We need a small motorised linear axis for people who build assembly machines in electronics plants. It carries and positions fixtures, and it presses parts together. We sell through dealers, who stock one unit for many customers, so it has to fit the plates and motors customers already have. Plan on 1,000 a year. Stroke is 150 mm, always lying level, with 20 kg on top at up to 300 mm/s. The load's centre can sit 25 mm above the mounting face and 50 mm fore or aft of its middle. It should push 250 N steadily and 750 N in short peaks, up to 25 mm above that face, and come back to a position within 0.02 mm. Keep it within 500 mm long, 60 mm wide and 70 mm high with the motor on (mating plugs aside), and under 2.5 kg.

The motor is the usual 100 W servo: 0.32 N m at 3,000 rpm, 0.96 N m peak, 40 mm flange, 30 mm pilot, M4 on a 46 mm circle, 8 x 25 mm shaft, about 88 mm long behind the flange. Load plates have four M4 holes on 52 x 42 mm and two 3 mm dowels 42 mm apart on the cross centreline. Machine beds take pairs of screws 44 mm apart, spaced 25, 100 and 100 mm along, either M4 from below or M3 from above, and have a 5 mm shoulder to line the axis up against.

Dust and fibres fall on these things all day and must stay out. Greasing can't mean taking it apart. It must know where it is after a power cut, and it must survive a full-speed run past the end of the stroke when someone gets the settings wrong. We mill, turn, grind and assemble in-house. Around us are the usual suppliers for castings, forgings, extrusions, sheet and wire work, stampings, mouldings in plastic and rubber, printed parts, sintering, heat treatment and plating, plus the bearing and drive catalogues.

# The design

**Turning 0.32 N m into 250 N**

The motor is fixed, so I start with what it drives. A belt pulley that moves 40 mm a turn pulls 2π × 0.32 / 0.04 = 50 N, a fifth of what is asked. A ball screw does it directly, and the targets pick its lead. At 3,000 rpm a 5 mm lead gives only 250 mm/s. A 10 mm lead gives 2π × 0.32 × 0.85 / 0.010 = 171 N. A 6 mm lead gives 300 mm/s, 284 N steady and 854 N peak. I take a rolled 10 x 6 screw, class C7. Its free length is 280 mm and its root 8.5 mm, so even pinned at both ends it whips only near 9.7 × 8.5 × 10⁷ / 280² = 10,500 rpm.

The motor goes in line. Beside a 52 mm base, a 40 mm motor makes the axis 92 mm wide.

The guide has two tipping cases. Pressing 25 mm above the pads, which stand 27 mm above the screw, gives 854 N × 52 mm = 44 N m. The overrun is worse. Load and rotor together hold 1.3 J at 300 mm/s, as much as 29 kg moving. A polyurethane ring of about 750 N/mm round the screw, with the motor still driving at its peak, gives 3.3 mm and 2.5 kN. The load then slows at (2,500 − 854) / 29 = 57 m/s², which is 1.13 kN at its centre: 59 N m, plus 10 N m from its 50 mm offset. I design for 69 N m.

**A guide that is low and short**

Bought rails are the obvious choice. Two 9 mm miniature rails need carriages 20 mm wide on each side of a 20 mm nut, which uses all 60 mm before there is a wall. One full-size 15 mm rail under the nut stacks up as 5.5 floor + 24 rail + 5 wall + 20 nut + 17 to the pads = 71.5 mm. A miniature 12 or 15 mm rail, or a pair of 9 mm ones, fits under the nut, but with one common carriage a rail they fall short of the 69 N m. A second carriage in line would bear it, on a longer slider and base. We grind in-house, so I would rather get the strength into 65 mm.

So the base becomes the rail. Two hardened 100Cr6 tracks are pressed into the inner walls of an aluminium channel, and two shorter ones face them in the slider. Between them run 2.5 mm balls at 13 mm height, below the nut. The raceways are gothic arches with 45° contact, so one row a side carries load up, down and sideways. A ball bears 76.3 × 2.5² = 477 N standing, or 337 N vertically. With 20 balls a side between the crowned ends, that comes to about 120 N m in pitch, 1.7 times the overrun. Both tracks of a base are ground after pressing, in one setting, so the pressing can't spoil their alignment.

The balls return through acetal tubes in the slider and turn in moulded caps, 60 to a loop. A spring wire along each loaded row keeps them in when the carriage is off its base.

**Length, end to end**

The base has to hold 170 mm between bumpers (the stroke and 10 mm of overtravel at each end), the 65 mm slider, the 5 mm nut flange, 26 mm of bumper standing out and two 12 mm bosses: 290 mm. Add a 10 mm end block, a 12 mm bearing block, a 58 mm coupling housing and 88 mm of motor, and it is 458 mm.

Bellows against the dust would nearly fit in that. Folded to a sixth of 170 mm they take some 28 mm at each end, about what bumper and boss take already. But fibres settle in their pleats and are worked in at every stroke. I use a smooth steel strip instead, 31 mm wide and 0.1 mm thick, lying on magnets in the side covers. It rises 5.6 mm over the slider on acetal saddles, and ribs in the carriage cover keep it down. Its bends have a 28.8 mm radius, so each pass stresses it to 200,000 × 0.1 / 57.6 = 350 MPa. That calls for hardened 420 spring strip, which is also magnetic. Rubber wipers sweep the tracks.

**Holding the screw**

A pair of 8 x 22 x 7 angular contact bearings at the motor end takes all the thrust. In an overrun the screw sees 2,500 − 20.4 × 57 = 1.34 kN. With no load on top it sees more. Rotor and carriage then count as 9 kg and hold 0.4 J, the bumper gives 2.7 mm and 2.0 kN, and nearly all of that comes through the screw. The static equivalent is 0.33 × 2,000 = 660 N, against more than 1 kN for this size. The far end floats in a 606 bearing, so warmth can lengthen the screw.

Those 2.0 kN also load the coupling, with at least 2,000 × 0.006 / (2π) = 1.9 N m, and at the screw's 85% efficiency with 1.9 / 0.85 = 2.2 N m. A disc coupling that passes the housing's 22 mm bore is rated 1 N m and may slip. I take a preloaded jaw coupling, 20 mm across and 30 mm long, rated 5 N m with a 98 Shore A spider. Its M2.5 screws are class 12.9. Tightened to 1 N m they pull 1 / (0.2 × 0.0025) = 2,000 N. Each hub hinges opposite its slit and so presses its shaft about twice as hard. At a friction of 0.15 the 7 mm end of the screw then holds 0.15 × 4,000 × 0.007 = 4.2 N m, and the 8 mm motor shaft more. The motor shaft is too thick to enter the spider, as it could between discs, and that makes the housing 58 mm long instead of 50.

Neither block is dowelled to the base. Each has 0.2 mm of float on its screws, and the nut centres it when the carriage is run up close. Dowels would force the screw to wherever the drilling put it.

An overrun pushes the end block outward, 31.5 mm above its lower edge. Its upper two M3 screws, 16 mm above that edge, carry 2.2 kN each, so they are class 12.9. Their 5.5 mm of thread in the base is weaker, but some 30 mm² of 6063-T6 at 130 MPa still holds 3.9 kN.

**Making a thousand**

The base and side covers are 6063-T6 extrusions, and the slider is extruded in 6061-T6 with its bore. Constant sections suit all of them, and milling adds the seats, ends, datum faces, pads and holes. The two blocks and the coupling housing are milled from 6061-T6 bar, because bores and faces are most of what they are. Retainer, clamps, end plates, strip and wipers are cut flat by laser. Carriage cover, ball caps, turn guides and saddles are moulded in acetal, which slides well on steel, and the housing lid in ABS. The mouldings need draft and an open side for the core. That is why the inner wall of each ball turn is a separate piece.

Bought in are the screw with its nut, bearings, jaw coupling, bumpers, magnets, balls and the servo. I order the servo with a multi-turn absolute encoder. The travel is 28.3 turns, and a 3.6 V cell at the drive keeps the count while the supply is off. No cable runs to the carriage. Power and encoder cables end at two sockets on the motor's side.

**Putting it together, and getting back in**

Tracks go in first and are ground. The carriage is filled with balls on the bench and slid into the base as a unit. The screw and nut follow, then the bearing block, its bearings and the end block, each block tightened with the carriage run up to it. Side covers, strip and carriage cover come next. The strip's ends are clamped last, as they lie. Clamped earlier, the strip would be too short for its hump and would lift off the magnets. Housing, coupling and motor close the line. The coupling's screws are tightened from above, before the lid goes on.

For service, a nipple in a notch of the carriage cover takes grease to the nut and one ball cap with nothing removed. The motor comes off after the lid, one coupling screw and two flange screws.

**Check against the brief**

- Stroke 150 mm: met, with 10 mm more at each end before a bumper.
- 300 mm/s: met at exactly 3,000 rpm, with nothing in hand.
- 250 N steady, 750 N peak: 284 and 854 N by calculation. That leaves 34 N for the drag of wipers and strip at steady load, so to be tested.
- 20 kg, off centre: met fore and aft, 69 N m at worst against 120. A load 50 mm to one side would add 1,130 N × 50 mm = 57 N m of yaw in an overrun and take the balls to their static limit, so loads must be centred sideways.
- 0.02 mm repeatability: to be tested from both directions, since play in the nut and twist in the coupling's spider show on reversal. The screw's order sets no limit on play yet. It must call for a nut without any, whose extra drag comes off the 34 N. A C7 lead can also be 0.05 mm out over 300 mm, so absolute accuracy is poorer than repeatability.
- Size: met at 458 x 54.3 x 60 mm, the width taken from the side datum to the encoder socket.
- Under 2.5 kg: met by estimate, at 1.8 to 2.1 kg.
- Motor, load plate and bed patterns: met, with M4 on 52 x 42 mm, dowel holes 42 mm apart, and bed holes in pairs 44 mm apart, spaced 25, 100 and 100 mm. A milled land 6.5 mm high stands 0.5 mm proud of the base for the shoulder.
- Dust: to be tested. The 0.9 mm root of each track passes under the wiper unswept, so the wiper needs a tip that fills it. The carriage cover rides 2.2 mm above the side covers, and fibres can drift in there to where the strip is lifted. A brush or lip all round the cover's lower edge, ends included, has to close that gap; neither is in the model yet.
- Greasing: met, with nothing removed. The second ball cap gets its grease only from the balls, so its spread is to be tested.
- Position after a power cut: met while the cell lasts. The zero is taken once, against the far bumper.
- Overrun: guide, end block screws, bearings and coupling hold by calculation; to be tested. The ball nut takes the 2.0 kN too, and its static rating must be had from the maker before release. The coupling takes 2.2 N m with no load on top, against a rating of 5 N m and a grip of 4.2 N m. That grip rests on the friction of dry shafts, so both are wiped clean before clamping, and the zero must still be checked after an overrun.

There is no brake, so this axis must not be stood upright. The strip's life at 350 MPa a pass also needs an endurance run.

design.py (build123d, millimetres) builds the pieces and their assembly, and ends with product, the parts list, where each made piece names the folder of its shop programs. Its other words: bodies: what moves as one, the first standing still; joins: how the copies of a body hold; joints: a tree, each at 0 in the pose drawn; stops: copies that meet at the end of a range; couples: gears, screws, belts and cables; cables: drawn only; order: each copy with the way it comes from, and how far; show: about six seconds of the product at work; stands: false if it is held, hung or bolted down; mounted: what a wall, door or bench holds; bends: pressed aside as the other moves; carries: the load of its use; yearly: how many are made in a year; spec: the ratings, loads, sizes and flows of such a product; drives: what moves each axis; tools: tool points with their payload; unit: two parts of one bought reducer or screw. Part 1 of 2:

FILE: design.py
"""Ball screw linear module with embedded raceways: 150 mm stroke, 6 mm lead, 100 W servo in line."""

import math

from build123d import *


# ---------------------------------------------------------------- axis
STROKE, OVERTRAVEL = 150, 10
LEAD = 6
AXIS_Z = 33
CARRIAGE_X = 157

# ---------------------------------------------------------------- materials
ALUMINIUM_BAR, PROFILE, RACE = "aluminium 6061-T6", "aluminium 6063-T6", "bearing steel 100Cr6"
MILD_STEEL, PLATE_STEEL, TURNING_STEEL = "mild steel S235", "structural steel S355", "free-cutting steel 11SMnPb30"
STAINLESS, SPRING_WIRE, ACETAL, RUBBER = "stainless steel 304", "stainless spring steel 301", "acetal (POM)", "rubber NBR"
STRIP_STEEL = "stainless steel 420"  # magnetic, and bought as hardened and tempered spring strip: it bends to 350 MPa at every pass

# ---------------------------------------------------------------- fasteners: ISO metric coarse
PITCH = {2.5: 0.45, 3: 0.5, 4: 0.7, 5: 0.8}
TAP_DRILL = {2.5: 2.05, 3: 2.5, 4: 3.3, 5: 4.2}
CLEAR = {2.5: 2.9, 3: 3.4, 4: 4.5}
SINK = 2.24  # ISO 10642 head, in diameters
KEY = {2.5: 2, 3: 2.5, 4: 3}
THREAD = 7  # usual depth of a blind thread
CBORE_D = 6
DOWEL_D, DOWEL_L, DOWEL_TIGHT, DOWEL_FREE = 3, 8, 2.98, 3.02  # ISO 2338
DOWEL_HOLE = 4.5
LEAD_IN = 0.5

# ---------------------------------------------------------------- base
BASE_X, BASE_L, BASE_W, LEDGE_Z = 10, 290, 52, 21.5
MID_X, BLOCK_X = BASE_X + BASE_L / 2, BASE_X + BASE_L
CHANNEL_Y, FLOOR_Z, RIB_Z = 15, 5.5, 23.5
SOLE_Y, SOLE_RELIEF = 13, 1  # the base stands on two lands
SCORE_Z, SCORE = 15.7, 0.4
DATUM_H, DATUM_PROUD = 6.5, 0.5  # a milled land that stands out beyond the blocks and the housing's foot
MOUNT_X, MOUNT_Y = (40, 65, 165, 265), 22
MOUNT_CBORE_D, MOUNT_CBORE = 5.8, 3.2  # takes an ISO 4762 M3 from above
MOUNT_THREAD = 10  # M4 from below
END_Y, END_Z = 21.5, (7, 17.5)
END_HOLES = [(s * END_Y, z) for s in (-1, 1) for z in END_Z]

# ---------------------------------------------------------------- ball guide
# Gothic arches, 45 degree contact, ground after the tracks are embedded: a ball bears 477 N standing (ISO 14728-2, f0 = 76.3).
BALL_D, BALL_Z, GUIDE_GAP = 2.5, 13, 0.5  # base and slider are gauged over balls, and the balls chosen in steps of 0.002 for a light preload
BALL_Y = CHANNEL_Y - GUIDE_GAP / 2
TRACK_W, TRACK_T, TRACK_PRESS = 6, 3.5, 0.03
TRACK_FLANK = (TRACK_W + TRACK_PRESS) / 2
TRACK_SHORT = 0.6  # a track lies in the middle of its seat's length, so that blocks and return caps bear on the aluminium alone
TRACK_LEAD_ANGLE = 30  # a lead-in along both back edges spreads the seat without shaving it, and clears its corners
ARCH_R = 0.53 * BALL_D
ARCH_OFFSET = (ARCH_R - BALL_D / 2) / 2**0.5  # of each flank's centre from the ball's, both ways
ROOT_W, ROOT_DEPTH = 0.9, 1.85  # the wheel's relief, a grease channel, and room for the ball retainer
MOUTH_D, MOUTH_Z, MOUTH_ANGLE = 3.175, 0.3, 15  # a funnel at each end of a track, 0.3 wider all round than the ball
CROWN, CROWN_L = 0.03, 6.5
TURN_R, BALL_WAY = 4.25, 2.8
TURN_Y, RETURN_Y = BALL_Y - TURN_R, BALL_Y - 2 * TURN_R
ROW_BALLS, TURN_BALLS = 25, 5
TUBE_D, TUBE_SEAT, TUBE_SHORT, TUBE_MOUTH = 5, 5.2, 0.4, 0.2  # slides in, and lies between the caps
SPOOL_R, SPOOL_H, SPOOL_TIGHT = 3.5, 5, 0.04  # a turn guide is pushed in between its pocket's cheeks, and stays there
CAP_T, CAP_Y, CAP_LOW, CAP_TOP, CAP_EAR, CAP_EAR_W = 7, 14.6, -6.2, 4.6, 7.8, 3.6
CAP_WALL, CAP_DRAFT = 1.7, 0.7
CAP_CORES = [(0, 1.3, 6.6, 3.8), (-4.6, -3.9, 3.6, 2), (4.6, -3.9, 3.6, 2)]  # middle and size; the first holds grease
CAP_SCREW_Y, CAP_SCREW_HIGH, CAP_SCREW_LOW, CAP_THREAD = 9.5, 5, -3.3, 7
CAP_SCREWS = [(-CAP_SCREW_Y, CAP_SCREW_HIGH), (CAP_SCREW_Y, CAP_SCREW_HIGH), (0, CAP_SCREW_LOW)]  # on both sides of the ball plane
CAP_PEGS = [(s * 10, -4.6) for s in (-1, 1)]
PEG_D, PEG_L, PEG_TIGHT, PEG_HOLE = 2, 2, 0.04, 2.5  # the pegs locate a cap, and hold it while the balls go in
SCOOP_X, SCOOP_END, SCOOP_PLAY = 2.6, 5.8, 0.15
# The wiper lies in a channel of the cap and is squeezed by 0.2; the end plate bears on the lands beside it, with 12 MPa at 0.4 N m a screw.
WIPER_T, WIPER_W, WIPER_BITE, WIPER_ROOM, WIPER_CHANNEL, END_PLATE_T = 1.5, 4, 0.15, 1.3, 5.4, 1.52
WIPER_STUDS, STUD_D, LAND_D = [(s * 7, 0) for s in (-1, 1)], 1.6, 5
CAP_H = CAP_T + WIPER_ROOM
WIRE_D, WIRE_PLAY, WIRE_R, WIRE_HOOK_Y, WIRE_HOOK, WIRE_SLOT = 0.5, 0.1, 1, 13, 2.2, 0.6  # the ball retainer
WIRE_Y = BALL_Y + (BALL_D + WIRE_D) / 2 + WIRE_PLAY
FEED_D, FEED_Z, GUTTER_W, GUTTER_DEPTH = 2.5, 14, 1.2, 1  # grease to the ball turns

# ---------------------------------------------------------------- side covers, strip and clamps
WALL_IN, WALL_OUT, HEAD_Y, HEAD_Z, TOP_Z, TOP_R = 17.1, 18.7, 19.3, 40, 49, 1.2
FLUTE_Z, FLUTE_W, FLUTE_DEPTH = 43.3, 2.6, 0.6
LINE_Z, LINE_W, LINE_DEPTH = 46.2, 1.2, 0.5
LIP_Y, LIP_Z, SEAT_Y, SEAT_Z = 11.5, 45.6, 16, 48.7
MAGNET_Y, MAGNET_W, MAGNET_T, MAGNET_PLAY = 14, 2.5, 1.2, 0.1
SIDE_L, SIDE_SCREW_X, SIDE_THREAD = BASE_L - 0.4, 5, 5.3
STRIP_W, STRIP_T, STRIP_END = 31, 0.1, 0.3
HUMP_Z, HUMP_X, HUMP_ANGLE, HUMP_FLAT = 54.3, 19.5, 25, 0.5  # the strip's way over the slider
HUMP_R = (HUMP_Z - SEAT_Z - HUMP_FLAT * math.sin(math.radians(HUMP_ANGLE))) / 2 / (1 - math.cos(math.radians(HUMP_ANGLE)))
HUMP_RUN = 2 * HUMP_R * math.sin(math.radians(HUMP_ANGLE)) + HUMP_FLAT * math.cos(math.radians(HUMP_ANGLE))
CLAMP_L, CLAMP_W, CLAMP_T, CLAMP_R, CLAMP_SCREW_Y, CLAMP_HOLE = 11.4, 33, 1.9, 1.5, 9.5, 3
CLAMP_X = 5.8

# ---------------------------------------------------------------- blocks
END_T, END_W, END_LOW, END_CBORE, BLOCK_R = 10, 51.2, 1.5, 3.5, 1
END_FLUTE_X, END_FLUTE_Z, END_FLUTE_W, END_LINE_D = 3.5, 42.7, 3.2, 1.6
END_ROOT_R = 1.7
BLOCK_T, BLOCK_LOW, BLOCK_TOP, BLOCK_CBORE = 12, 2.5, 55, 5.5
BOSS_L, BOSS_R, BOSS_SLOPE = 12, 13.8, 40  # carries covers, clamp and bumper; the return cap passes under it
TENON_L, TENON_TOP, TENON_PLAY = 4, 9.5, 0.3  # finds the channel, and leaves the block the 0.2 of its screw holes to centre on the screw
LIP_NOTCH = BOSS_L + 0.3
FIXED, FLOATING = (8, 22, 7), (6, 17, 6)  # bearings 708 and 606: bore, outside, width
SHOULDER_D, FLOAT_SEAT_D, FLOAT_SEAT = 17, 17.02, 13
NIP = 0.3  # the pair stands proud of its seat, so that the retainer clamps it without end play
FIXED_SEAT = 2 * FIXED[2] - NIP
RETAINER_W, RETAINER_T, RETAINER_BORE, RETAINER_R = 29, 3.04, 14.5, 3
RETAINER_HOLES = [(y, z) for y in (-10, 10) for z in (-10, 10)]
SPACER_D, SPACER_BORE, SPACER_L, SPACER_EDGE = 11.5, 8.03, 3.5, 0.3
LOCK_AF, LOCK_L, LOCK_RIM, LOCK_PITCH = 14.287, 8, 0.2, 0.75  # M8 fine, so that it passes the 7 mm stub
BUMPER_D, BUMPER_BORE, BUMPER_L, BUMPER_PRESS = 25, 18, 16, 0.4
BUMPER_SQUEEZE, BUMPER_NEWTONS = 4.5, 2500  # nothing else meets within this squeeze

# ---------------------------------------------------------------- coupling housing and lid
HOUSING_X, HOUSING_L, HOUSING_W = BLOCK_X + BLOCK_T, 58, 44  # long enough to keep the motor's shaft out of the coupling's spider
FOOT_T, FOOT_LOW, SPLIT_Z, BELLY_Z, PLATE_T, PLATE_R = 10, 3, 35, 19, 9, 1.5
TROUGH_Y, TROUGH_Z, TROUGH_R, WELL_L, WELL_Z = 15, 21.5, 5, 7.5, 18
FOOT_HOLES = [(y, z) for y in (-9, 9) for z in (7, 15)]
FOOT_DOWELS = [(s * END_Y, 28) for s in (-1, 1)]
ACCESS_D, PASSAGE_D = 4, 22  # for the driver and for the coupling
LID_GAP, LID_WALL, LID_DRAFT = 0.1, 2.2, 0.7
LID_SCREW_X, LID_SCREW_Y, LID_SEAT_Z, LID_NOTCH_W, LID_BOSS_W = 22, 18.5, 45, 6.6, 6.6
COUPLING_X, COUPLING_D, COUPLING_L, HUB_L = 325.5, 20, 30, 10
SPIDER_BORE, SPIDER_ARM, SPIDER_PLAY = 7.2, 4, 1  # the spider lies this far from both hubs
HUB_SCREW_Y, HUB_SCREW_Z, HUB_SLIT = 6.8, 2.5, 0.8

# ---------------------------------------------------------------- ball screw
SCREW_D, GROOVE_R, GROOVE_DEPTH, STUB_D = 10, 1.05, 0.75, 7
SCREW_X, CLIP_D, CLIP_T, CLIP_OUT = 10, 4, 0.7, 9  # DIN 6799 clip
FLOAT_X = 12
FIXED_X, RETAINER_X = HOUSING_X - FIXED_SEAT, HOUSING_X + NIP
LOCK_X = RETAINER_X + SPACER_L
THREAD_X, STUB_X, SCREW_END = LOCK_X - 1.5, LOCK_X + LOCK_L + 1, COUPLING_X + HUB_L + 0.5
NUT_D, NUT_L, NUT_PLAY, NUT_BORE = 20, 34, 0.02, 10.2
NUT_FLANGE, NUT_CBORE_D, NUT_CBORE = (29, 23, 5), 5.8, 3.1
NUT_HOLES = [(y, z) for y in (-11, 11) for z in (-7.5, 7.5)]

# ---------------------------------------------------------------- slider and carriage cover
PAD_Z, PAD_L, PAD_W, PAD_PITCH, PAD_Y = 60, 13, 7.5, 26, 21
PAD_THREAD, PAD_DOWEL = 6.5, 5  # M4 and 3 H7 for the load
SLIDER_L, SLIDER_Y, WING_Y = 2 * PAD_PITCH + PAD_L, CHANNEL_Y - GUIDE_GAP, PAD_Y + PAD_W / 2
SLIDER_LOW, SHOULDER_Z, NECK_Y, WING_Z, DECK_Z = 6.5, 44.5, 10.8, 49.6, 53.8
VOID_D, NUT_SEAT = 19.4, NUT_L + 1
STEPS, STEP_Y = [(23, 52.2), (29, 50.9)], 16.5  # start and floor of the room for the falling strip
SADDLE_X, SADDLE_END, SADDLE_Y, SADDLE_Z, SADDLE_R, SADDLE_PLAY = 14.5, 31.5, 9, 50.6, 2.5, 0.15
SADDLE_SCREW_X, SADDLE_SCREW_Y, SADDLE_SUNK, SADDLE_THREAD = 18.5, 4.5, 0.3, 5.4
PORT_X, PORT_Z, PORT_THREAD = 5, 52, 5
GREASE_D, GREASE_TOP, NIPPLE_L, PLUG_L, PLUG_THREAD = 2, 52.8, 4, 5, 6.2
COVER_L, COVER_W, COVER_LOW, COVER_TOP, COVER_WALL, COVER_SKIRT, COVER_DRAFT = 115, 53, 51.2, 59.3, 2.2, 1.3, 1
COVER_SHOULDER_X, COVER_NOSE_Y, COVER_SLOPE_X, COVER_NOSE_Z, COVER_EDGE = 44.5, 20, 42, 56, 0.7
COVER_SEAT_Z = COVER_TOP - COVER_WALL
COVER_NOTCH_L, COVER_NOTCH_Z, WINDOW_PLAY = 21, 55.5, 0.2
COVER_SCREWS = [(x, y) for x in (-PAD_PITCH / 2, PAD_PITCH / 2) for y in (-20.5, 20.5)]
COVER_THREAD, SUNK = 4.8, 0.1
PRESSER_X, PRESSER_T, PRESSER_Y, PRESSER_Z = 41, 1.5, 15, 49.2  # keeps the strip from lifting, and clears its clamps at a bumper's full squeeze
PADS = [(k * PAD_PITCH, s * PAD_Y) for k in (-1, 0, 1) for s in (-1, 1)]
TRAVEL = STROKE + 2 * OVERTRAVEL
TRAVEL_X = BLOCK_X - COVER_L / 2 - BUMPER_SQUEEZE - TRAVEL / 2  # the carriage at mid stroke
END_BUMPER_SEAT = BUMPER_L - (TRAVEL_X - TRAVEL / 2 - SLIDER_L / 2 - BASE_X - BOSS_L)
BLOCK_BUMPER_SEAT = BUMPER_L - (BLOCK_X - BOSS_L - TRAVEL_X - TRAVEL / 2 - SLIDER_L / 2 - NUT_FLANGE[2])
WIRE_X = SLIDER_L / 2 + CAP_T - WIRE_SLOT + WIRE_D / 2

# ---------------------------------------------------------------- servo motor: 40 mm flange, 30 mm pilot, M4 on a 46 mm circle
MOTOR_X = HOUSING_X + HOUSING_L
MOTOR_W, MOTOR_PCD, PILOT_D, PILOT_L, PILOT_SEAT, SHAFT_D, SHAFT_L = 40, 46, 30, 2.5, 3, 8, 25
MOTOR_FLANGE, MOTOR_WAIST, MOTOR_SEAM, MOTOR_CASE, MOTOR_L = 4, 50.5, 59.5, 66, 86
MOTOR_FLAT, MOTOR_CORE, MOTOR_CORNER, MOTOR_BLEND = 23.5, 38.6, 4, 2
SEAM_W, SEAM_DEPTH, SHIELD_W, COLLAR_L = 0.5, 0.6, 39.4, 2.5  # the rear shield's seam and width, and the encoder cap's collar
MOTOR_RIB_Y, MOTOR_RIB_W, MOTOR_RIB_H, MOTOR_RIB_END = 9.5, 2, 0.5, 58
MOTOR_HOLES = [(y * MOTOR_PCD / 8**0.5, z * MOTOR_PCD / 8**0.5) for y, z in ((1, 1), (-1, -1), (1, -1), (-1, 1))]
STATOR_D, STATOR_X, STATOR_L, ROTOR_D, AIR_GAP, MOTOR_ROOM = 35, 10, 36, 18, 0.4, 56
MOTOR_BEARING, MOTOR_BEARING_X = (8, 16, 5), (1, 58)
DISC_X, DISC_D, BOARD_X, BOARD_D, ENCODER_WALL = 72, 24, 76, 30, 2
POWER_X, SIGNAL_X, SOCKET_W, SOCKET_FLOOR = 37, 76, 22, 1.5
POWER_SIDE = [(0, 0), (27, 0), (27, 3), (14, 7.3), (13, 7.3), (13, 3.5), (9, 3.5), (6, 7), (0, 7)]
SIGNAL_SIDE = [(0, 0), (10, 0), (10, 3.5), (1, 7.8), (0, 7.8)]
POWER_LEAD_X, SIGNAL_LEAD_X, LEAD_D, EARTH_Y, EARTH_L = 53, 82, 1.2, 12, 4


# ================================================================ outlines and cutters
def symmetric(half):
    """Corners (u, v, radius) of a whole outline, from those of its right half, listed from the bottom up."""
    return [*half, *[(-u, *rest) for u, *rest in reversed(half)]]


def outline(corners):
    with BuildSketch() as sketch:
        Polygon(*[c[:2] for c in corners], align=None)
        for u, v, radius in (c for c in corners if len(c) == 3):
            fillet(sketch.vertices().sort_by_distance((u, v, 0))[0], radius)
    return sketch.sketch


def turned(*points):
    """A solid about Z from (radius, z) points."""
    with BuildPart() as part:
        with BuildSketch(Plane.XZ):
            with BuildLine():
                Polyline(*points, close=True)
            make_face()
        revolve(axis=Axis.Z)
    return part.part


def point(d):
    """Length of a 118 degree drill point."""
    return 0.3 * d


def drill_depth(m, thread):
    return thread + 2 * PITCH[m]


def tapped(m, thread):
    r, deep = TAP_DRILL[m] / 2, drill_depth(m, thread)
    return turned((0, 0), (m / 2, 0), (m / 2, -thread), (r, -thread), (r, -deep), (0, -deep - point(2 * r)))


def bore(d, depth, lead_in=0.0):
    mouth = [(d / 2 + lead_in, 0), (d / 2, -lead_in)] if lead_in else [(d / 2, 0)]
    return turned((0, 0), *mouth, (d / 2, -depth), (0, -depth))


def reamed(d, depth, past=0.6):
    r = (round(d, 1) - 0.2) / 2
    return turned((0, 0), (d / 2 + 0.3, 0), (d / 2, -0.3), (d / 2, -depth), (r, -depth), (r, -depth - past), (0, -depth - past - point(2 * r)))


def countersunk(m, hole, depth, sunk):
    rim = SINK * m / 2 + sunk
    return turned((0, 0), (rim, 0), (hole / 2, hole / 2 - rim), (hole / 2, -depth), (0, -depth))


def facing(axis, at, spots):
    """Places on the face that looks along axis ("+X" and so on); spots are the other two coordinates, in the order x, y, z."""
    k, sign = "XYZ".index(axis[1]), 1 if axis[0] == "+" else -1
    return [Location(Plane((*spot[:k], at, *spot[k:]), z_dir=[sign * (i == k) for i in range(3)])) for spot in spots]


def about_axis(spots):
    return [(y, AXIS_Z + z) for y, z in spots]


def track_seat(y, way):
    """Corners of a track's seat in a wall at y, from the bottom up; way points into the wall."""
    low, high = BALL_Z - TRACK_W / 2, BALL_Z + TRACK_W / 2
    return [(y, low - 0.4), (y + way * 0.4, low), (y + way * TRACK_T, low), (y + way * TRACK_T, high), (y + way * 0.4, high), (y, high + 0.4)]


DATUM_Y = -BASE_W / 2 - DATUM_PROUD
BASE_HALF = [
    (SOLE_Y - SOLE_RELIEF, SOLE_RELIEF), (SOLE_Y, 0), (BASE_W / 2, 0),
    (BASE_W / 2, SCORE_Z - SCORE), (BASE_W / 2 - SCORE, SCORE_Z), (BASE_W / 2, SCORE_Z + SCORE), (BASE_W / 2, LEDGE_Z, 0.8),
    (WALL_IN, LEDGE_Z), (WALL_IN, RIB_Z, 0.5), (CHANNEL_Y, RIB_Z, 0.5), *reversed(track_seat(CHANNEL_Y, 1)), (CHANNEL_Y, FLOOR_Z, 0.8)]
BASE_SECTION = symmetric(BASE_HALF)
BASE_SECTION[-3:-2] = [(-BASE_W / 2, DATUM_H), (DATUM_Y, DATUM_H), (DATUM_Y, 0)]  # the side datum, on the near side only
TRACK_SECTION = symmetric([(TRACK_FLANK - LEAD_IN * math.tan(math.radians(TRACK_LEAD_ANGLE)), -TRACK_T), (TRACK_FLANK, LEAD_IN - TRACK_T), (TRACK_FLANK, 0)])
SIDE_SECTION = [
    (WALL_IN, LEDGE_Z), (WALL_OUT, LEDGE_Z), (WALL_OUT, HEAD_Z - HEAD_Y + WALL_OUT), (HEAD_Y, HEAD_Z),
    (HEAD_Y, FLUTE_Z - FLUTE_W / 2), (HEAD_Y - FLUTE_DEPTH, FLUTE_Z - FLUTE_W / 2 + FLUTE_DEPTH), (HEAD_Y - FLUTE_DEPTH, FLUTE_Z + FLUTE_W / 2 - FLUTE_DEPTH), (HEAD_Y, FLUTE_Z + FLUTE_W / 2),
    (HEAD_Y, LINE_Z - LINE_W / 2), (HEAD_Y - LINE_DEPTH, LINE_Z), (HEAD_Y, LINE_Z + LINE_W / 2), (HEAD_Y, TOP_Z, TOP_R), (SEAT_Y + TOP_Z - SEAT_Z, TOP_Z), (SEAT_Y, SEAT_Z),
    (MAGNET_Y + MAGNET_W / 2 + MAGNET_PLAY, SEAT_Z), (MAGNET_Y + MAGNET_W / 2 + MAGNET_PLAY, SEAT_Z - MAGNET_T),
    (MAGNET_Y - MAGNET_W / 2 - MAGNET_PLAY, SEAT_Z - MAGNET_T), (MAGNET_Y - MAGNET_W / 2 - MAGNET_PLAY, SEAT_Z),
    (LIP_Y, SEAT_Z, 0.4), (LIP_Y, LIP_Z, 0.4), (WALL_IN, LIP_Z, 0.8)]
SLIDER_SECTION = symmetric([
    (SLIDER_Y, SLIDER_LOW, 1), *track_seat(SLIDER_Y, -1), (SLIDER_Y, SHOULDER_Z, 1), (NECK_Y, SHOULDER_Z, 0.8), (NECK_Y, WING_Z, 0.8),
    (WING_Y, WING_Z, 0.5), (WING_Y, PAD_Z), (WING_Y - PAD_W, PAD_Z), (WING_Y - PAD_W, DECK_Z, 0.6)])
END_OUTLINE = symmetric([
    (END_W / 2, END_LOW, BLOCK_R), (END_W / 2, LEDGE_Z, BLOCK_R), (WALL_OUT, LEDGE_Z, END_ROOT_R),
    (WALL_OUT, HEAD_Z - 2 * (HEAD_Y - WALL_OUT), END_ROOT_R), (HEAD_Y, HEAD_Z), (HEAD_Y, TOP_Z, TOP_R)])
BLOCK_OUTLINE = symmetric([(BASE_W / 2, BLOCK_LOW, BLOCK_R), (BASE_W / 2, BLOCK_TOP, PLATE_R)])
BOSS_KEEL = AXIS_Z - BOSS_R / math.cos(math.radians(BOSS_SLOPE))
BOSS_OUTLINE = [(0, BOSS_KEEL, BOSS_R), *symmetric([(WALL_IN, BOSS_KEEL + WALL_IN * math.tan(math.radians(BOSS_SLOPE)), 2), (WALL_IN, SEAT_Z, 0.8)])]
TENON_OUTLINE = symmetric([(CHANNEL_Y - TENON_PLAY, FLOOR_Z + TENON_PLAY, 1.2), (CHANNEL_Y - TENON_PLAY, TENON_TOP, 1.2)])
FOOT_OUTLINE = symmetric([(BASE_W / 2, FOOT_LOW, BLOCK_R), (BASE_W / 2, SPLIT_Z, BLOCK_R)])
PLATE_OUTLINE = symmetric([(HOUSING_W / 2, AXIS_Z - HOUSING_W / 2, PLATE_R), (HOUSING_W / 2, AXIS_Z + HOUSING_W / 2, PLATE_R)])
RETAINER_OUTLINE = symmetric([(RETAINER_W / 2, -RETAINER_W / 2, RETAINER_R), (RETAINER_W / 2, RETAINER_W / 2, RETAINER_R)])
CLAMP_OUTLINE = symmetric([(CLAMP_L / 2, -CLAMP_W / 2, CLAMP_R), (CLAMP_L / 2, CLAMP_W / 2, CLAMP_R)])
COVER_OUTLINE = symmetric([(COVER_SHOULDER_X, -COVER_W / 2, 4), (COVER_L / 2, -COVER_NOSE_Y, 2), (COVER_L / 2, COVER_NOSE_Y, 2), (COVER_SHOULDER_X, COVER_W / 2, 4)])


def tongue(play):
    """Corners of what reaches into a raceway, with so much play to its flanks."""
    r = BALL_D / 2 - play
    return [(CAP_Y, -r), (BALL_Y + r, -r, r - 0.05), (BALL_Y + r, r, r - 0.05), (CAP_Y, r)]


CAP_HALF = [(CAP_Y, CAP_LOW, 1), (CAP_Y, CAP_TOP, 2), (CAP_SCREW_Y + CAP_EAR_W / 2, CAP_EAR, 2), (CAP_SCREW_Y - CAP_EAR_W / 2, CAP_EAR, 2),
            (CAP_SCREW_Y - CAP_EAR_W / 2 - CAP_EAR + CAP_TOP, CAP_TOP, 2)]
CAP_OUTLINE = symmetric(CAP_HALF)
WIPER_OUTLINE = symmetric([(LAND_D / 4, CAP_SCREW_LOW + LAND_D / 2 + 0.5), (0.7 * LAND_D, -WIPER_W / 2), (CAP_Y, -WIPER_W / 2), *tongue(-WIPER_BITE), (CAP_Y, WIPER_W / 2)])


# ================================================================ made pieces: frame
def make_base():
    mounts = [(x, s * MOUNT_Y) for x in MOUNT_X for s in (-1, 1)]
    with BuildPart() as base:
        extrude(Plane.YZ * outline(BASE_SECTION), BASE_L)
        with Locations(*facing("+Z", LEDGE_Z, mounts)):
            add([bore(MOUNT_CBORE_D, MOUNT_CBORE), bore(TAP_DRILL[4], LEDGE_Z)], mode=Mode.SUBTRACT)
        with Locations(*facing("-Z", 0, mounts)):
            add(bore(4, MOUNT_THREAD), mode=Mode.SUBTRACT)
        with Locations(*facing("-X", 0, END_HOLES), *facing("+X", BASE_L, END_HOLES)):
            add(tapped(3, THREAD), mode=Mode.SUBTRACT)
    return base.part


def arch():
    """A raceway's section: two arcs that touch the ball at 45 degrees."""
    with BuildSketch() as section:
        for side, mode in ((-1, Mode.ADD), (1, Mode.INTERSECT)):
            with Locations((side * ARCH_OFFSET, GUIDE_GAP / 2 + ARCH_OFFSET)):
                Circle(ARCH_R, mode=mode)
    return section.sketch


def track(length, crowned=0):
    """Along X about its middle, the raceway up, its face at z = 0; crowned: the length at each end over which the raceway falls away."""
    end = length / 2
    with BuildPart() as bar:
        with BuildSketch(Plane.YZ):
            add(outline(TRACK_SECTION))
            Rectangle(ROOT_W, ROOT_DEPTH, align=(Align.CENTER, Align.MAX), mode=Mode.SUBTRACT)
        extrude(amount=end, both=True)
        extrude(Plane.YZ.offset(crowned - end) * arch(), length - 2 * crowned, dir=(1, 0, 0), mode=Mode.SUBTRACT)
        for way in (-1, 1):
            if crowned:
                extrude(Plane.YZ.offset(way * (end - crowned)) * arch(), crowned + 1, dir=(way * crowned, 0, -CROWN), mode=Mode.SUBTRACT)
            with Locations((way * end, 0, MOUTH_Z)):
                Cylinder(MOUTH_D / 2, 5 * MOUTH_D, rotation=(0, 90 + way * MOUTH_ANGLE, 0), mode=Mode.SUBTRACT)
    return bar.part


def make_base_track():
    return track(BASE_L - TRACK_SHORT)


def make_side_cover():
    with BuildPart() as cover:
        extrude(Plane.YZ * outline(SIDE_SECTION), SIDE_L / 2, both=True)
        with Locations(*[(s * (BASE_L - LIP_NOTCH) / 2, WALL_IN, TOP_Z) for s in (-1, 1)]):  # the lip makes way for the blocks
            Box(LIP_NOTCH, WALL_IN, 2 * (TOP_Z - HEAD_Z), align=(Align.CENTER, Align.MAX, Align.CENTER), mode=Mode.SUBTRACT)
        with Locations(*facing("+Y", WALL_OUT, [(s * (BASE_L / 2 - SIDE_SCREW_X), AXIS_Z) for s in (-1, 1)])):
            Hole(CLEAR[3] / 2)
    return cover.part


def tenon(way):
    with BuildPart() as part:
        extrude(Plane.YZ * outline(TENON_OUTLINE), TENON_L, dir=(way, 0, 0))
        chamfer(part.faces().sort_by(Axis.X)[-1 if way > 0 else 0].edges(), LEAD_IN)
    return part.part


def boss(way, bumper_seat):
    """The part of a block that reaches in between the side covers, from x = 0 toward way."""
    end = "+X" if way > 0 else "-X"
    with BuildPart() as part:
        extrude(Plane.YZ * outline(BOSS_OUTLINE), BOSS_L, dir=(way, 0, 0))
        chamfer(part.faces().sort_by(Axis.X)[-1 if way > 0 else 0].edges(), LEAD_IN)
        with Locations(*facing(end, way * BOSS_L, [(0, AXIS_Z)])):
            add(bore(BUMPER_D - BUMPER_PRESS, bumper_seat, LEAD_IN), mode=Mode.SUBTRACT)
        with Locations(*facing("+Z", SEAT_Z, [(way * CLAMP_X, s * CLAMP_SCREW_Y) for s in (-1, 1)])):
            add(tapped(2.5, THREAD), mode=Mode.SUBTRACT)
        with Locations(*facing("+Y", WALL_IN, [(way * SIDE_SCREW_X, AXIS_Z)]), *facing("-Y", -WALL_IN, [(way * SIDE_SCREW_X, AXIS_Z)])):
            add(tapped(3, SIDE_THREAD), mode=Mode.SUBTRACT)
    return part.part


def make_end_block():
    with BuildPart() as block:
        extrude(Plane.YZ * outline(END_OUTLINE), -END_T)
        with Locations(*facing("-X", -END_T, END_HOLES)):
            add([bore(CBORE_D, END_CBORE), bore(CLEAR[3], END_T)], mode=Mode.SUBTRACT)
        for side in (-1, 1):  # the side covers' grooves run out in the block
            for z, width, depth in ((END_FLUTE_Z, END_FLUTE_W, FLUTE_DEPTH), (LINE_Z, END_LINE_D, LINE_DEPTH)):
                with BuildSketch(Plane.XZ.offset(side * HEAD_Y)):
                    with Locations((0, z)):
                        SlotOverall(2 * (END_T - END_FLUTE_X), width)
                extrude(amount=depth, both=True, mode=Mode.SUBTRACT)
        add([boss(1, END_BUMPER_SEAT), tenon(1)])
        with Locations(*facing("+X", BOSS_L - END_BUMPER_SEAT, [(0, AXIS_Z)])):  # sliding seat for a 606 bearing
            add(bore(FLOAT_SEAT_D, FLOAT_SEAT - END_BUMPER_SEAT, LEAD_IN), mode=Mode.SUBTRACT)
    return block.part


def make_bearing_block():
    with BuildPart() as block:
        extrude(Plane.YZ * outline(BLOCK_OUTLINE), BLOCK_T)
        with Locations(*facing("+X", BLOCK_T, END_HOLES)):
            add([bore(CBORE_D, BLOCK_CBORE), bore(CLEAR[3], BLOCK_T)], mode=Mode.SUBTRACT)
        add([boss(-1, BLOCK_BUMPER_SEAT), tenon(-1)])
        with Locations(*facing("+X", BLOCK_T, [(0, AXIS_Z)])):  # 22 H7 for a pair of 708 bearings
            add([bore(FIXED[1], FIXED_SEAT, LEAD_IN), bore(SHOULDER_D, BLOCK_T + BOSS_L)], mode=Mode.SUBTRACT)
        with Locations(*facing("+X", BLOCK_T, about_axis(RETAINER_HOLES) + FOOT_HOLES)):
            add(tapped(3, THREAD), mode=Mode.SUBTRACT)
        with Locations(*facing("+X", BLOCK_T, FOOT_DOWELS)):
            add(reamed(DOWEL_TIGHT, DOWEL_L / 2), mode=Mode.SUBTRACT)
    return block.part


def make_coupling_housing():
    plate_x = HOUSING_L - PLATE_T
    with BuildPart() as housing:
        extrude(Plane.YZ * outline(FOOT_OUTLINE), FOOT_T)
        with Locations((FOOT_T, 0, BELLY_Z)):
            Box(plate_x - FOOT_T, HOUSING_W, SPLIT_Z - BELLY_Z, align=(Align.MIN, Align.CENTER, Align.MIN))
        extrude(Plane.YZ.offset(plate_x) * outline(PLATE_OUTLINE), PLATE_T)
        for length, floor in ((plate_x, TROUGH_Z), (WELL_L, WELL_Z)):  # room for the coupling, and for the retainer
            with BuildSketch(Plane.XY.offset(floor)):
                RectangleRounded(2 * length, 2 * TROUGH_Y, TROUGH_R)
            extrude(amount=SPLIT_Z - floor, mode=Mode.SUBTRACT)
        with Locations(*facing("+X", HOUSING_L, [(0, AXIS_Z)])):  # 30 H7 for the motor's pilot
            add([bore(PILOT_D, PILOT_SEAT, LEAD_IN), bore(PASSAGE_D, PLATE_T + 1)], mode=Mode.SUBTRACT)
        with Locations(*facing("+X", HOUSING_L, about_axis(MOTOR_HOLES))):  # M4 on the motor's 46 circle
            add(bore(4, PLATE_T), mode=Mode.SUBTRACT)
        with Locations(*facing("+X", HOUSING_L, FOOT_HOLES[1::2])):
            add(bore(ACCESS_D, PLATE_T), mode=Mode.SUBTRACT)
        with Locations(*facing("-X", 0, FOOT_HOLES)):
            add(bore(CLEAR[3], FOOT_T), mode=Mode.SUBTRACT)
        with Locations(*facing("-X", 0, FOOT_DOWELS)):
            add(reamed(DOWEL_FREE, DOWEL_HOLE), mode=Mode.SUBTRACT)
        with Locations(*facing("+Z", SPLIT_Z, [(LID_SCREW_X, s * LID_SCREW_Y) for s in (-1, 1)])):
            add(tapped(3, THREAD), mode=Mode.SUBTRACT)
    return housing.part


def lid_recess(width, z):
    """A drafted U round each of the lid's screws, open to the side, from z upward."""
    with BuildPart() as recess:
        with BuildSketch(Plane.XY.offset(z)):
            with Locations(*[(LID_SCREW_X, s * (LID_SCREW_Y + width)) for s in (-1, 1)]):
                SlotCenterToCenter(2 * width, width, rotation=90)
        extrude(amount=BLOCK_TOP - z + 1, taper=-LID_DRAFT)
    return recess.part


def lid_skin():
    length = HOUSING_L - PLATE_T
    with BuildPart() as skin:
        with BuildSketch(Plane.XY.offset(SPLIT_Z)):
            with Locations((length / 2, 0)):
                Rectangle(length - 2 * LID_GAP, HOUSING_W)
        extrude(amount=BLOCK_TOP - SPLIT_Z, taper=LID_DRAFT)
        fillet(skin.edges().filter_by(Axis.X).group_by(Axis.Z)[-1], PLATE_R)
        add(lid_recess(LID_NOTCH_W, LID_SEAT_Z), mode=Mode.SUBTRACT)
    return skin.part


def make_housing_lid():
    with BuildPart() as room:
        with BuildSketch(Plane.XY.offset(SPLIT_Z)):
            Rectangle(2 * HOUSING_L, HOUSING_W - 2 * LID_WALL)
        extrude(amount=BLOCK_TOP - SPLIT_Z - LID_WALL, taper=LID_DRAFT)
        fillet(room.edges().filter_by(Axis.X).group_by(Axis.Z)[-1], 0.8)
        add([lid_recess(LID_BOSS_W, SPLIT_Z), lid_recess(LID_NOTCH_W + 2 * LID_WALL, LID_SEAT_Z - LID_WALL)], mode=Mode.SUBTRACT)
    with BuildPart() as lid:
        add(lid_skin())
        add(room.part, mode=Mode.SUBTRACT)
        with BuildSketch(Plane.XY.offset(LID_SEAT_Z)):
            with Locations(*[(LID_SCREW_X, s * LID_SCREW_Y) for s in (-1, 1)]):
                Circle(CLEAR[3] / 2)
        extrude(amount=SPLIT_Z - LID_SEAT_Z, taper=-LID_DRAFT, mode=Mode.SUBTRACT)
    return lid.part


def make_bearing_retainer():
    with BuildPart() as plate:
        extrude(outline(RETAINER_OUTLINE), RETAINER_T)
        Hole(RETAINER_BORE / 2)
        with Locations(*RETAINER_HOLES):
            Hole(CLEAR[3] / 2)
    return plate.part


def make_strip_clamp():
    with BuildPart() as plate:
        extrude(outline(CLAMP_OUTLINE), CLAMP_T)
        with Locations(*[(0, s * CLAMP_SCREW_Y, CLAMP_T) for s in (-1, 1)]):
            add(countersunk(2.5, CLAMP_HOLE, CLAMP_T, 0), mode=Mode.SUBTRACT)
    return plate.part


STRIP_ENDS = (BASE_X + STRIP_END - CARRIAGE_X, BLOCK_X - STRIP_END - CARRIAGE_X)
CLAMPS_X = (BASE_X + CLAMP_X, BLOCK_X - CLAMP_X)


def make_sealing_strip():
    """Flat when free; drawn as it lies over the carriage, whose middle is x = 0."""
    with BuildPart() as strip:
        with BuildSketch(Plane.XZ):
            with BuildLine():
                for lift in (0, STRIP_T):
                    for way, end in zip((-1, 1), STRIP_ENDS):
                        crest = Line((0, HUMP_Z + lift), (way * HUMP_X, HUMP_Z + lift))
                        fall = JernArc(crest @ 1, crest % 1, HUMP_R + lift, -way * HUMP_ANGLE)
                        slope = Line(fall @ 1, fall @ 1 + (fall % 1) * HUMP_FLAT)
                        land = JernArc(slope @ 1, slope % 1, HUMP_R - lift, way * HUMP_ANGLE)
                        Line(land @ 1, (end, SEAT_Z + lift))
                for end in STRIP_ENDS:
                    Line((end, SEAT_Z), (end, SEAT_Z + STRIP_T))
            make_face()
        extrude(amount=STRIP_W / 2, both=True)
        with Locations(*[(x - CARRIAGE_X, s * CLAMP_SCREW_Y, SEAT_Z) for x in CLAMPS_X for s in (-1, 1)]):
            Hole(CLAMP_HOLE / 2)
    return strip.part


# ================================================================ made pieces: screw
def make_spacer():
    with BuildPart() as ring:
        with BuildSketch():
            Circle(SPACER_D / 2)
            Circle(SPACER_BORE / 2, mode=Mode.SUBTRACT)
        extrude(amount=SPACER_L)
        chamfer(ring.edges().filter_by(GeomType.CIRCLE), SPACER_EDGE)
    return ring.part


def make_lock_nut():
    rim = LOCK_AF / 2 - LOCK_RIM
    with BuildPart() as nut:
        with BuildSketch():
            RegularPolygon(LOCK_AF / 2, 6, major_radius=False)
        extrude(amount=LOCK_L)
        add(turned((0, 0), (rim, 0), (rim + 2, 1), (rim + 2, LOCK_L - 1), (rim, LOCK_L), (0, LOCK_L)), mode=Mode.INTERSECT)
        Hole(FIXED[0] / 2)
        with Locations(*facing("+Y", LOCK_AF / 2, [(0, LOCK_L / 2)])):
            add(bore(3, LOCK_AF / 2), mode=Mode.SUBTRACT)
    return nut.part


# ================================================================ made pieces: carriage
SLIDER_CAP_HOLES = [(y, BALL_Z + z) for y, z in CAP_SCREWS]
SLIDER_PEG_HOLES = [(y, BALL_Z + z) for y, z in CAP_PEGS]
SADDLE_SCREWS = [(e * SADDLE_SCREW_X, s * SADDLE_SCREW_Y) for e in (-1, 1) for s in (-1, 1)]
RETURNS = [(s * RETURN_Y, BALL_Z) for s in (-1, 1)]
PORTS = [(s * PORT_X, PORT_Z) for s in (-1, 1)]


def make_slider():
    end = SLIDER_L / 2
    with BuildPart() as slider:
        extrude(Plane.YZ * outline(SLIDER_SECTION), end, both=True)
        with Locations(*[(s * PAD_PITCH / 2, 0, COVER_SEAT_Z) for s in (-1, 1)]):  # the cover's seats part the ribs into pads
            Box(PAD_PITCH - PAD_L, COVER_W, PAD_Z, align=(Align.CENTER, Align.CENTER, Align.MIN), mode=Mode.SUBTRACT)
        for x, y, z in (*[(x, STEP_Y, z) for x, z in STEPS], (SADDLE_X, SADDLE_Y, SADDLE_Z)):
            with BuildSketch(Plane.XY.offset(z)):
                with Locations((-end, 0), (end, 0)):
                    RectangleRounded(2 * (end - x), 2 * y, SADDLE_R)
            extrude(amount=PAD_Z - z, mode=Mode.SUBTRACT)
        with Locations(*facing("+Z", PAD_Z, [p for p in PADS if p[0]])):
            add(tapped(4, PAD_THREAD), mode=Mode.SUBTRACT)
        with Locations(*facing("+Z", PAD_Z, [p for p in PADS if not p[0]])):
            add(reamed(DOWEL_D, PAD_DOWEL), mode=Mode.SUBTRACT)
        with Locations(*facing("+Z", COVER_SEAT_Z, COVER_SCREWS)):
            add(tapped(3, COVER_THREAD), mode=Mode.SUBTRACT)
        with Locations(*facing("+Z", SADDLE_Z, SADDLE_SCREWS)):
            add(tapped(2.5, SADDLE_THREAD), mode=Mode.SUBTRACT)
        with Locations(*facing("+X", end, [(0, AXIS_Z)])):  # 20 H7 for the ball nut
            add([bore(NUT_D, NUT_SEAT, LEAD_IN), bore(VOID_D, SLIDER_L)], mode=Mode.SUBTRACT)
        with Locations(*facing("+X", end, about_axis(NUT_HOLES))):
            add(tapped(3, THREAD), mode=Mode.SUBTRACT)
        with Locations(*facing("+X", end, RETURNS)):
            add(bore(TUBE_SEAT, SLIDER_L), mode=Mode.SUBTRACT)
        with Locations(*facing("+X", end, SLIDER_CAP_HOLES), *facing("-X", -end, SLIDER_CAP_HOLES)):
            add(tapped(2.5, CAP_THREAD), mode=Mode.SUBTRACT)
        with Locations(*facing("+X", end, SLIDER_PEG_HOLES), *facing("-X", -end, SLIDER_PEG_HOLES)):
            add(reamed(PEG_D, PEG_HOLE), mode=Mode.SUBTRACT)
        # M3 in both sides: one takes the grease nipple, the others the flag of the optional sensor kit
        with Locations(*facing("-Y", -WING_Y, PORTS), *facing("+Y", WING_Y, PORTS)):
            add(tapped(3, PORT_THREAD), mode=Mode.SUBTRACT)
        # Grease runs in through the wing, down round the nut and along into the return cap at the nut's end
        with Locations(*facing("-Y", -WING_Y, [(PORT_X, PORT_Z)])):
            add(bore(GREASE_D, WING_Y - 1), mode=Mode.SUBTRACT)
        with Locations(*facing("-Z", SLIDER_LOW, [(PORT_X, 0)])):
            add([bore(TAP_DRILL[5], GREASE_TOP - SLIDER_LOW), bore(5, PLUG_THREAD)], mode=Mode.SUBTRACT)
        with Locations(*facing("+X", end, [(0, FEED_Z)])):
            add(bore(FEED_D, end - PORT_X), mode=Mode.SUBTRACT)
    return slider.part


def make_slider_track():
    return track(SLIDER_L - TRACK_SHORT, CROWN_L)


def make_return_tube():
    with BuildPart() as tube:
        with BuildSketch(Plane.YZ):
            Circle(TUBE_D / 2)
            Circle(BALL_WAY / 2, mode=Mode.SUBTRACT)
        extrude(amount=(SLIDER_L - TUBE_SHORT) / 2, both=True)
        chamfer(tube.edges().filter_by(GeomType.CIRCLE).group_by(SortBy.RADIUS)[0], TUBE_MOUTH)
    return tube.part


def cap_skin():
    """The return cap's outside: its face on the slider is z = 0, and y = 0 is the ball plane."""
    with BuildPart() as skin:
        extrude(outline(symmetric([CAP_HALF[0], *tongue(SCOOP_PLAY), *CAP_HALF[1:]])), CAP_H)
        draft(skin.faces().sort_by(Axis.Z)[1:-1], Plane.XY, CAP_DRAFT)
        with Locations(*[(s * (CAP_Y + 0.9), 0, SCOOP_END) for s in (-1, 1)]):  # the scoops end where the retainer bends in
            Box(2.2, BALL_WAY, CAP_H, align=(Align.CENTER, Align.CENTER, Align.MIN), mode=Mode.SUBTRACT)
        with BuildSketch(Plane.XY.offset(CAP_T)):  # the wiper's channel
            Rectangle(2 * CHANNEL_Y, WIPER_CHANNEL)
            with Locations((0, CAP_SCREW_LOW)):
                Circle(LAND_D / 2, mode=Mode.SUBTRACT)
        extrude(amount=WIPER_ROOM, mode=Mode.SUBTRACT)
        with Locations(*[(u, v, CAP_T) for u, v in WIPER_STUDS]):
            Cylinder(STUD_D / 2, WIPER_ROOM - 0.1, align=(Align.CENTER, Align.CENTER, Align.MIN))
        for s in (-1, 1):  # a hooked slot for each retainer's end
            with BuildSketch(Plane.XY.offset(CAP_T)):
                with BuildLine():
                    FilletPolyline((s * WIRE_Y, 0), (s * WIRE_HOOK_Y, 0), (s * WIRE_HOOK_Y, WIRE_HOOK + WIRE_PLAY), radius=WIRE_R)
                trace(line_width=WIRE_D + 2 * WIRE_PLAY)
            extrude(amount=WIRE_SLOT, dir=(0, 0, -1), mode=Mode.SUBTRACT)
    return skin.part


def ball_turn():
    """A turn's channel, about Y: round outside the balls' centre line and straight-walled inside it, so that the mould's core draws."""
    with BuildPart() as channel:
        with BuildSketch():
            SlotCenterToCenter(2 * TURN_R, BALL_WAY)
            split(bisect_by=Plane.YZ)
        revolve(axis=Axis.Y)
    return channel.part


def make_return_cap():
    peg = (PEG_D + PEG_TIGHT) / 2
    with BuildPart() as cap:
        add(cap_skin())
        with Locations(*[(s * (CAP_Y + 1), 0, 0) for s in (-1, 1)]):  # blunt tips on the scoops that lift the balls off the track
            Box(2.2, 2 * BALL_WAY, 2 * SCOOP_X, mode=Mode.SUBTRACT)
        with Locations(*[(s * TURN_Y, 0, 0) for s in (-1, 1)]):
            add(ball_turn(), mode=Mode.SUBTRACT)
            Cylinder(SPOOL_R, SPOOL_H - SPOOL_TIGHT, rotation=(90, 0, 0), mode=Mode.SUBTRACT)
        with BuildSketch():  # cored out
            for u, v, width, height in CAP_CORES:
                with Locations((u, v)):
                    RectangleRounded(width, height, 0.8)
        extrude(amount=CAP_T - CAP_WALL, taper=1, mode=Mode.SUBTRACT)
        with BuildSketch():  # a gutter leads the grease into both turns
            Rectangle(2 * RETURN_Y, GUTTER_W)
        extrude(amount=GUTTER_DEPTH, taper=3, mode=Mode.SUBTRACT)
        with Locations(*CAP_PEGS):
            add(turned((0, 0), (peg, 0), (peg, 0.3 - PEG_L), (peg - 0.3, -PEG_L), (0, -PEG_L)))
        with BuildSketch(Plane.XY.offset(CAP_H)):
            with Locations(*CAP_SCREWS):
                Circle(CLEAR[2.5] / 2 - 0.05)
        extrude(amount=-CAP_H, taper=-CAP_DRAFT, mode=Mode.SUBTRACT)
    return cap.part


def make_turn_guide():
    """The inner wall of a ball turn: half a spool, its flat face at z = 0."""
    with BuildPart() as guide:
        Cylinder(SPOOL_R, SPOOL_H, rotation=(90, 0, 0))
        Torus(TURN_R, BALL_WAY / 2, rotation=(90, 0, 0), mode=Mode.SUBTRACT)
        split(bisect_by=Plane.XY)
    return guide.part


def cap_plate(corners, thickness, holes, d):
    with BuildPart() as plate:
        extrude(outline(corners), thickness)
        with Locations(*holes):
            Hole(d / 2)
    return plate.part


def make_wiper():
    return cap_plate(WIPER_OUTLINE, WIPER_T, WIPER_STUDS, STUD_D)


def make_end_plate():
    return cap_plate(CAP_OUTLINE, END_PLATE_T, CAP_SCREWS, CLEAR[2.5])


def make_ball_retainer():
    """Spring wire along the loaded balls, in the base track's root. It is sprung over both caps, and keeps the balls in a carriage that is off its base."""
    leg = WIRE_HOOK_Y - WIRE_Y
    half = [(WIRE_X, leg, WIRE_HOOK), (WIRE_X, leg, 0), (WIRE_X, 0, 0)]
    with BuildPart() as wire:
        with BuildLine() as path:
            FilletPolyline(*symmetric(half), radius=WIRE_R)
        with BuildSketch(Plane(path.line @ 0, z_dir=path.line % 0)):
            Circle(WIRE_D / 2)
        sweep(path=path.line)
    return wire.part


def make_strip_saddle():
    with BuildPart() as crest:
        with BuildSketch(Plane.XZ):
            with Locations((HUMP_X, HUMP_Z - HUMP_R)):
                Circle(HUMP_R)
                Rectangle(HUMP_X, HUMP_R, align=(Align.MAX, Align.MIN))
        extrude(amount=SADDLE_Y, both=True)
    with BuildPart() as saddle:
        with BuildSketch(Plane.XY.offset(SADDLE_Z)):
            with Locations((SADDLE_X + SADDLE_PLAY, 0)):
                RectangleRounded(SADDLE_END - SADDLE_X - SADDLE_PLAY, 2 * (SADDLE_Y - SADDLE_PLAY), SADDLE_R, align=(Align.MIN, Align.CENTER))
        extrude(amount=HUMP_Z - SADDLE_Z + 1, taper=1)
        add(crest.part, mode=Mode.INTERSECT)
        with Locations(*facing("+Z", HUMP_Z, SADDLE_SCREWS[2:])):
            add(countersunk(2.5, CLEAR[2.5], HUMP_Z - SADDLE_Z, SADDLE_SUNK), mode=Mode.SUBTRACT)
    return saddle.part


def cover_body(skirt, wall):
    """The carriage cover's outside, or with skirt and wall its room."""
    roof = symmetric([(COVER_L / 2, SEAT_Z), (COVER_L / 2, COVER_NOSE_Z - wall), (COVER_SLOPE_X, COVER_TOP - wall, 20)])
    with BuildPart() as body:
        with BuildSketch(Plane.XY.offset(COVER_LOW)):
            add(outline(COVER_OUTLINE))
            if skirt:
                offset(amount=-skirt)
        extrude(amount=PAD_Z - COVER_LOW, taper=COVER_DRAFT)
        extrude(Plane.XZ * outline(roof), COVER_W, both=True, mode=Mode.INTERSECT)
    return body.part


def cover_skin():
    with BuildPart() as skin:
        add(cover_body(0, 0))
        fillet([e for e in skin.edges() if e.bounding_box().min.Z > COVER_LOW + 1 and e.length < COVER_L and (e.bounding_box().size.Y < COVER_W - 5)], COVER_EDGE)
        with BuildSketch(Plane.XY.offset(COVER_SEAT_Z)):
            with Locations(*PADS):
                RectangleRounded(PAD_L + 2 * WINDOW_PLAY, PAD_W + 2 * WINDOW_PLAY, 0.3)
        extrude(amount=PAD_Z - COVER_SEAT_Z, taper=-COVER_DRAFT, mode=Mode.SUBTRACT)
        with Locations(*facing("+Z", COVER_TOP, COVER_SCREWS)):
            add(countersunk(3, CLEAR[3], COVER_WALL, SUNK), mode=Mode.SUBTRACT)
    return skin.part


def make_carriage_cover():
    notch = symmetric([(COVER_NOTCH_L / 2 + 0.2, COVER_LOW), (COVER_NOTCH_L / 2, COVER_NOTCH_Z, 1)])
    with BuildPart() as cover:
        add(cover_skin())
        add(cover_body(COVER_SKIRT, COVER_WALL), mode=Mode.SUBTRACT)
        extrude(Plane.XZ * outline(notch), COVER_W, both=True, mode=Mode.SUBTRACT)
        with BuildSketch(Plane.XY.offset(COVER_SEAT_Z)):
            with Locations((-PRESSER_X, 0), (PRESSER_X, 0)):
                Rectangle(PRESSER_T + 0.2, 2 * PRESSER_Y)
        extrude(amount=PRESSER_Z - COVER_SEAT_Z, taper=0.6)
        fillet(cover.edges().group_by(Axis.Z)[0].filter_by(Axis.Y), 0.6)
    return cover.part


# ================================================================ bought parts
def hex_socket(size, depth):
    with BuildPart() as socket:
        with BuildSketch():
            RegularPolygon(size / 2, 6, major_radius=False)
        extrude(amount=-depth)
    return socket.part


def screw(m, length, head, top, key, depth):
    with BuildPart() as part:
        add(turned((0, -length), (0.38 * m, -length), (m / 2, 0.12 * m - length), *head, (0, top)))
        with Locations((0, 0, top)):
            add(hex_socket(key, depth), mode=Mode.SUBTRACT)
    return part.part

def make_cap_screw(m, length):
    r = {2.5: 4.5, 3: 5.5, 4: 7}[m] / 2
    return screw(m, length, [(m / 2, 0), (r, 0), (r, 0.9 * m), (r - 0.1 * m, m)], m, KEY[m], 0.55 * m)


def make_button_screw(length):
    with BuildPart() as part:
        with BuildSketch(Plane.XZ):
            with BuildLine():
                Polyline((1.3, 1.65), (0, 1.65), (0, -length), (1.15, -length), (1.5, 0.35 - length), (1.5, 0), (2.85, 0), (2.85, 0.25))
                RadiusArc((2.85, 0.25), (1.3, 1.65), -3)
            make_face()
        revolve(axis=Axis.Z)
        with Locations((0, 0, 1.65)):
            add(hex_socket(2, 1.1), mode=Mode.SUBTRACT)
    return part.part


def make_countersunk_screw(m, length):
    return screw(m, length, [(m / 2, (1 - SINK) * m / 2), (SINK * m / 2, 0)], 0, KEY[m] - 0.5, 0.44 * m)


def make_set_screw(m, length):
    return screw(m, length, [(m / 2, 0)], 0, m / 2, 0.4 * length)


def make_dowel():
    with BuildPart() as pin:
        Cylinder(DOWEL_D / 2, DOWEL_L, align=(Align.CENTER, Align.CENTER, Align.MIN))
        chamfer(pin.edges().filter_by(GeomType.CIRCLE), 0.3)
    return pin.part


def make_ball():
    with BuildPart() as ball:
        Sphere(BALL_D / 2)
    return ball.part


def ring(inside, outside, width, edge=0.0):
    with BuildPart() as part:
        with BuildSketch():
            Circle(outside / 2)
            Circle(inside / 2, mode=Mode.SUBTRACT)
        extrude(amount=width)
        if edge:
            chamfer(part.edges().filter_by(GeomType.CIRCLE), edge)
    return part.part


def make_inner_ring(size):
    d, outside, width = size
    return ring(d, d + 0.32 * (outside - d), width, 0.15)


def make_outer_ring(size):
    """With its shields, which lie a little below the faces."""
    d, outside, width = size
    lip, land = (d + 0.32 * (outside - d)) / 2 + 0.1, (outside - 0.3 * (outside - d)) / 2
    return turned((lip, 0.4), (land, 0.4), (land, 0), (outside / 2 - 0.3, 0), (outside / 2, 0.3), (outside / 2, width - 0.3),
                  (outside / 2 - 0.3, width), (land, width), (land, width - 0.4), (lip, width - 0.4))


def make_clip():
    with BuildPart() as clip:
        add(ring(CLIP_D, CLIP_OUT, CLIP_T))
        Box(CLIP_OUT, 0.84 * CLIP_D, 2 * CLIP_T, align=(Align.MIN, Align.CENTER, Align.CENTER), mode=Mode.SUBTRACT)
    return clip.part


def make_screw_shaft():
    """Along Z, in the module's own x. The groove runs out through the far shoulder, where the nut goes on from its sleeve."""
    tail, journal, r = FLOATING[0] / 2, FIXED[0] / 2, SCREW_D / 2
    groove_x, shoulder = FLOAT_X - CLIP_T - 0.05, FLOAT_X + FLOATING[2]
    pitch_r = r - GROOVE_DEPTH + GROOVE_R
    with BuildPart() as turn:
        with BuildLine():
            helix = Helix(LEAD, LEAD, pitch_r)
        with BuildSketch(Plane.XZ):
            with Locations((pitch_r, 0)):
                Circle(GROOVE_R)
        sweep(path=helix, is_frenet=True)
    with BuildPart() as shaft:
        add(turned((0, SCREW_X), (tail - 0.3, SCREW_X), (tail, SCREW_X + 0.3), (tail, groove_x), (CLIP_D / 2, groove_x), (CLIP_D / 2, FLOAT_X), (tail, FLOAT_X),
                   (tail, shoulder), (r - LEAD_IN, shoulder), (r, shoulder + LEAD_IN), (r, FIXED_X), (journal, FIXED_X), (journal, STUB_X - LEAD_IN), (STUB_D / 2, STUB_X),
                   (STUB_D / 2, SCREW_END - LEAD_IN), (STUB_D / 2 - LEAD_IN, SCREW_END), (0, SCREW_END)))
        with Locations(*[(0, 0, shoulder + 3 + k * LEAD) for k in range(-1, int((FIXED_X - shoulder - 6) / LEAD))]):
            add(turn.part, mode=Mode.SUBTRACT)
    return shaft.part


def make_ball_nut():
    """Along X, the flange's seat at x = 0."""
    width, height, thick = NUT_FLANGE
    oil_x = PORT_X - SLIDER_L / 2
    r = (NUT_D - NUT_PLAY) / 2
    with BuildPart() as nut:
        add(turned((0, 0), (r, 0), (r, oil_x + 2), (r - 1, oil_x + 2), (r - 1, oil_x - 2), (r, oil_x - 2), (r, LEAD_IN - NUT_L), (r - LEAD_IN, -NUT_L), (0, -NUT_L)), rotation=(0, 90, 0))
        with BuildSketch(Plane.YZ):
            RectangleRounded(width, height, 3)
            with Locations(*NUT_HOLES):
                Circle(CLEAR[3] / 2, mode=Mode.SUBTRACT)
        extrude(amount=thick)
        with Locations(*facing("+X", thick, NUT_HOLES)):
            add(bore(NUT_CBORE_D, NUT_CBORE), mode=Mode.SUBTRACT)
        with Locations(Plane.YZ):
            Hole(NUT_BORE / 2)
        with Locations((oil_x, 0, r)):
            Hole(GREASE_D / 2, r)
    return nut.part


HUB_SCREWS_X = (HUB_L / 2, COUPLING_L - HUB_L / 2)


def make_coupling():
    """Along X: two slit hubs, with a spider between their jaws."""
    r, inner = COUPLING_D / 2, COUPLING_L - HUB_L
    with BuildPart() as coupling:
        add(turned((STUB_D / 2, 0), (r - 0.4, 0), (r, 0.4), (r, COUPLING_L - 0.4), (r - 0.4, COUPLING_L), (SHAFT_D / 2, COUPLING_L),
                   (SHAFT_D / 2, inner - SPIDER_PLAY), (SPIDER_BORE / 2, inner - SPIDER_PLAY), (SPIDER_BORE / 2, HUB_L + SPIDER_PLAY), (STUB_D / 2, HUB_L + SPIDER_PLAY)), rotation=(0, 90, 0))
        with Locations(*[Rot(a, 0, 0) * Pos(COUPLING_L / 2, 0, r) for a in (45, 135, 225, 315)]):  # the spider's arms lie a little below the jaws
            Box(inner - HUB_L, SPIDER_ARM, 1.6, mode=Mode.SUBTRACT)
        with Locations(*[(x, 0, 0) for x in HUB_SCREWS_X]):
            Box(HUB_L, r, HUB_SLIT, align=(Align.CENTER, Align.MIN, Align.CENTER), mode=Mode.SUBTRACT)
        with Locations(*[(x, HUB_SCREW_Y, r) for x in HUB_SCREWS_X]):
            add([bore(4.8, r - HUB_SCREW_Z), bore(CLEAR[2.5], r), bore(2.5, 2 * r)], mode=Mode.SUBTRACT)
    return coupling.part


def motor_section():
    with BuildSketch() as section:
        Circle(MOTOR_CORE / 2)
        RectangleRounded(MOTOR_W, MOTOR_FLAT, 1)
        RectangleRounded(MOTOR_FLAT, MOTOR_W, 1)
        fillet(section.vertices().sort_by_distance((0, 0, 0))[:8], MOTOR_BLEND)
    return section.sketch
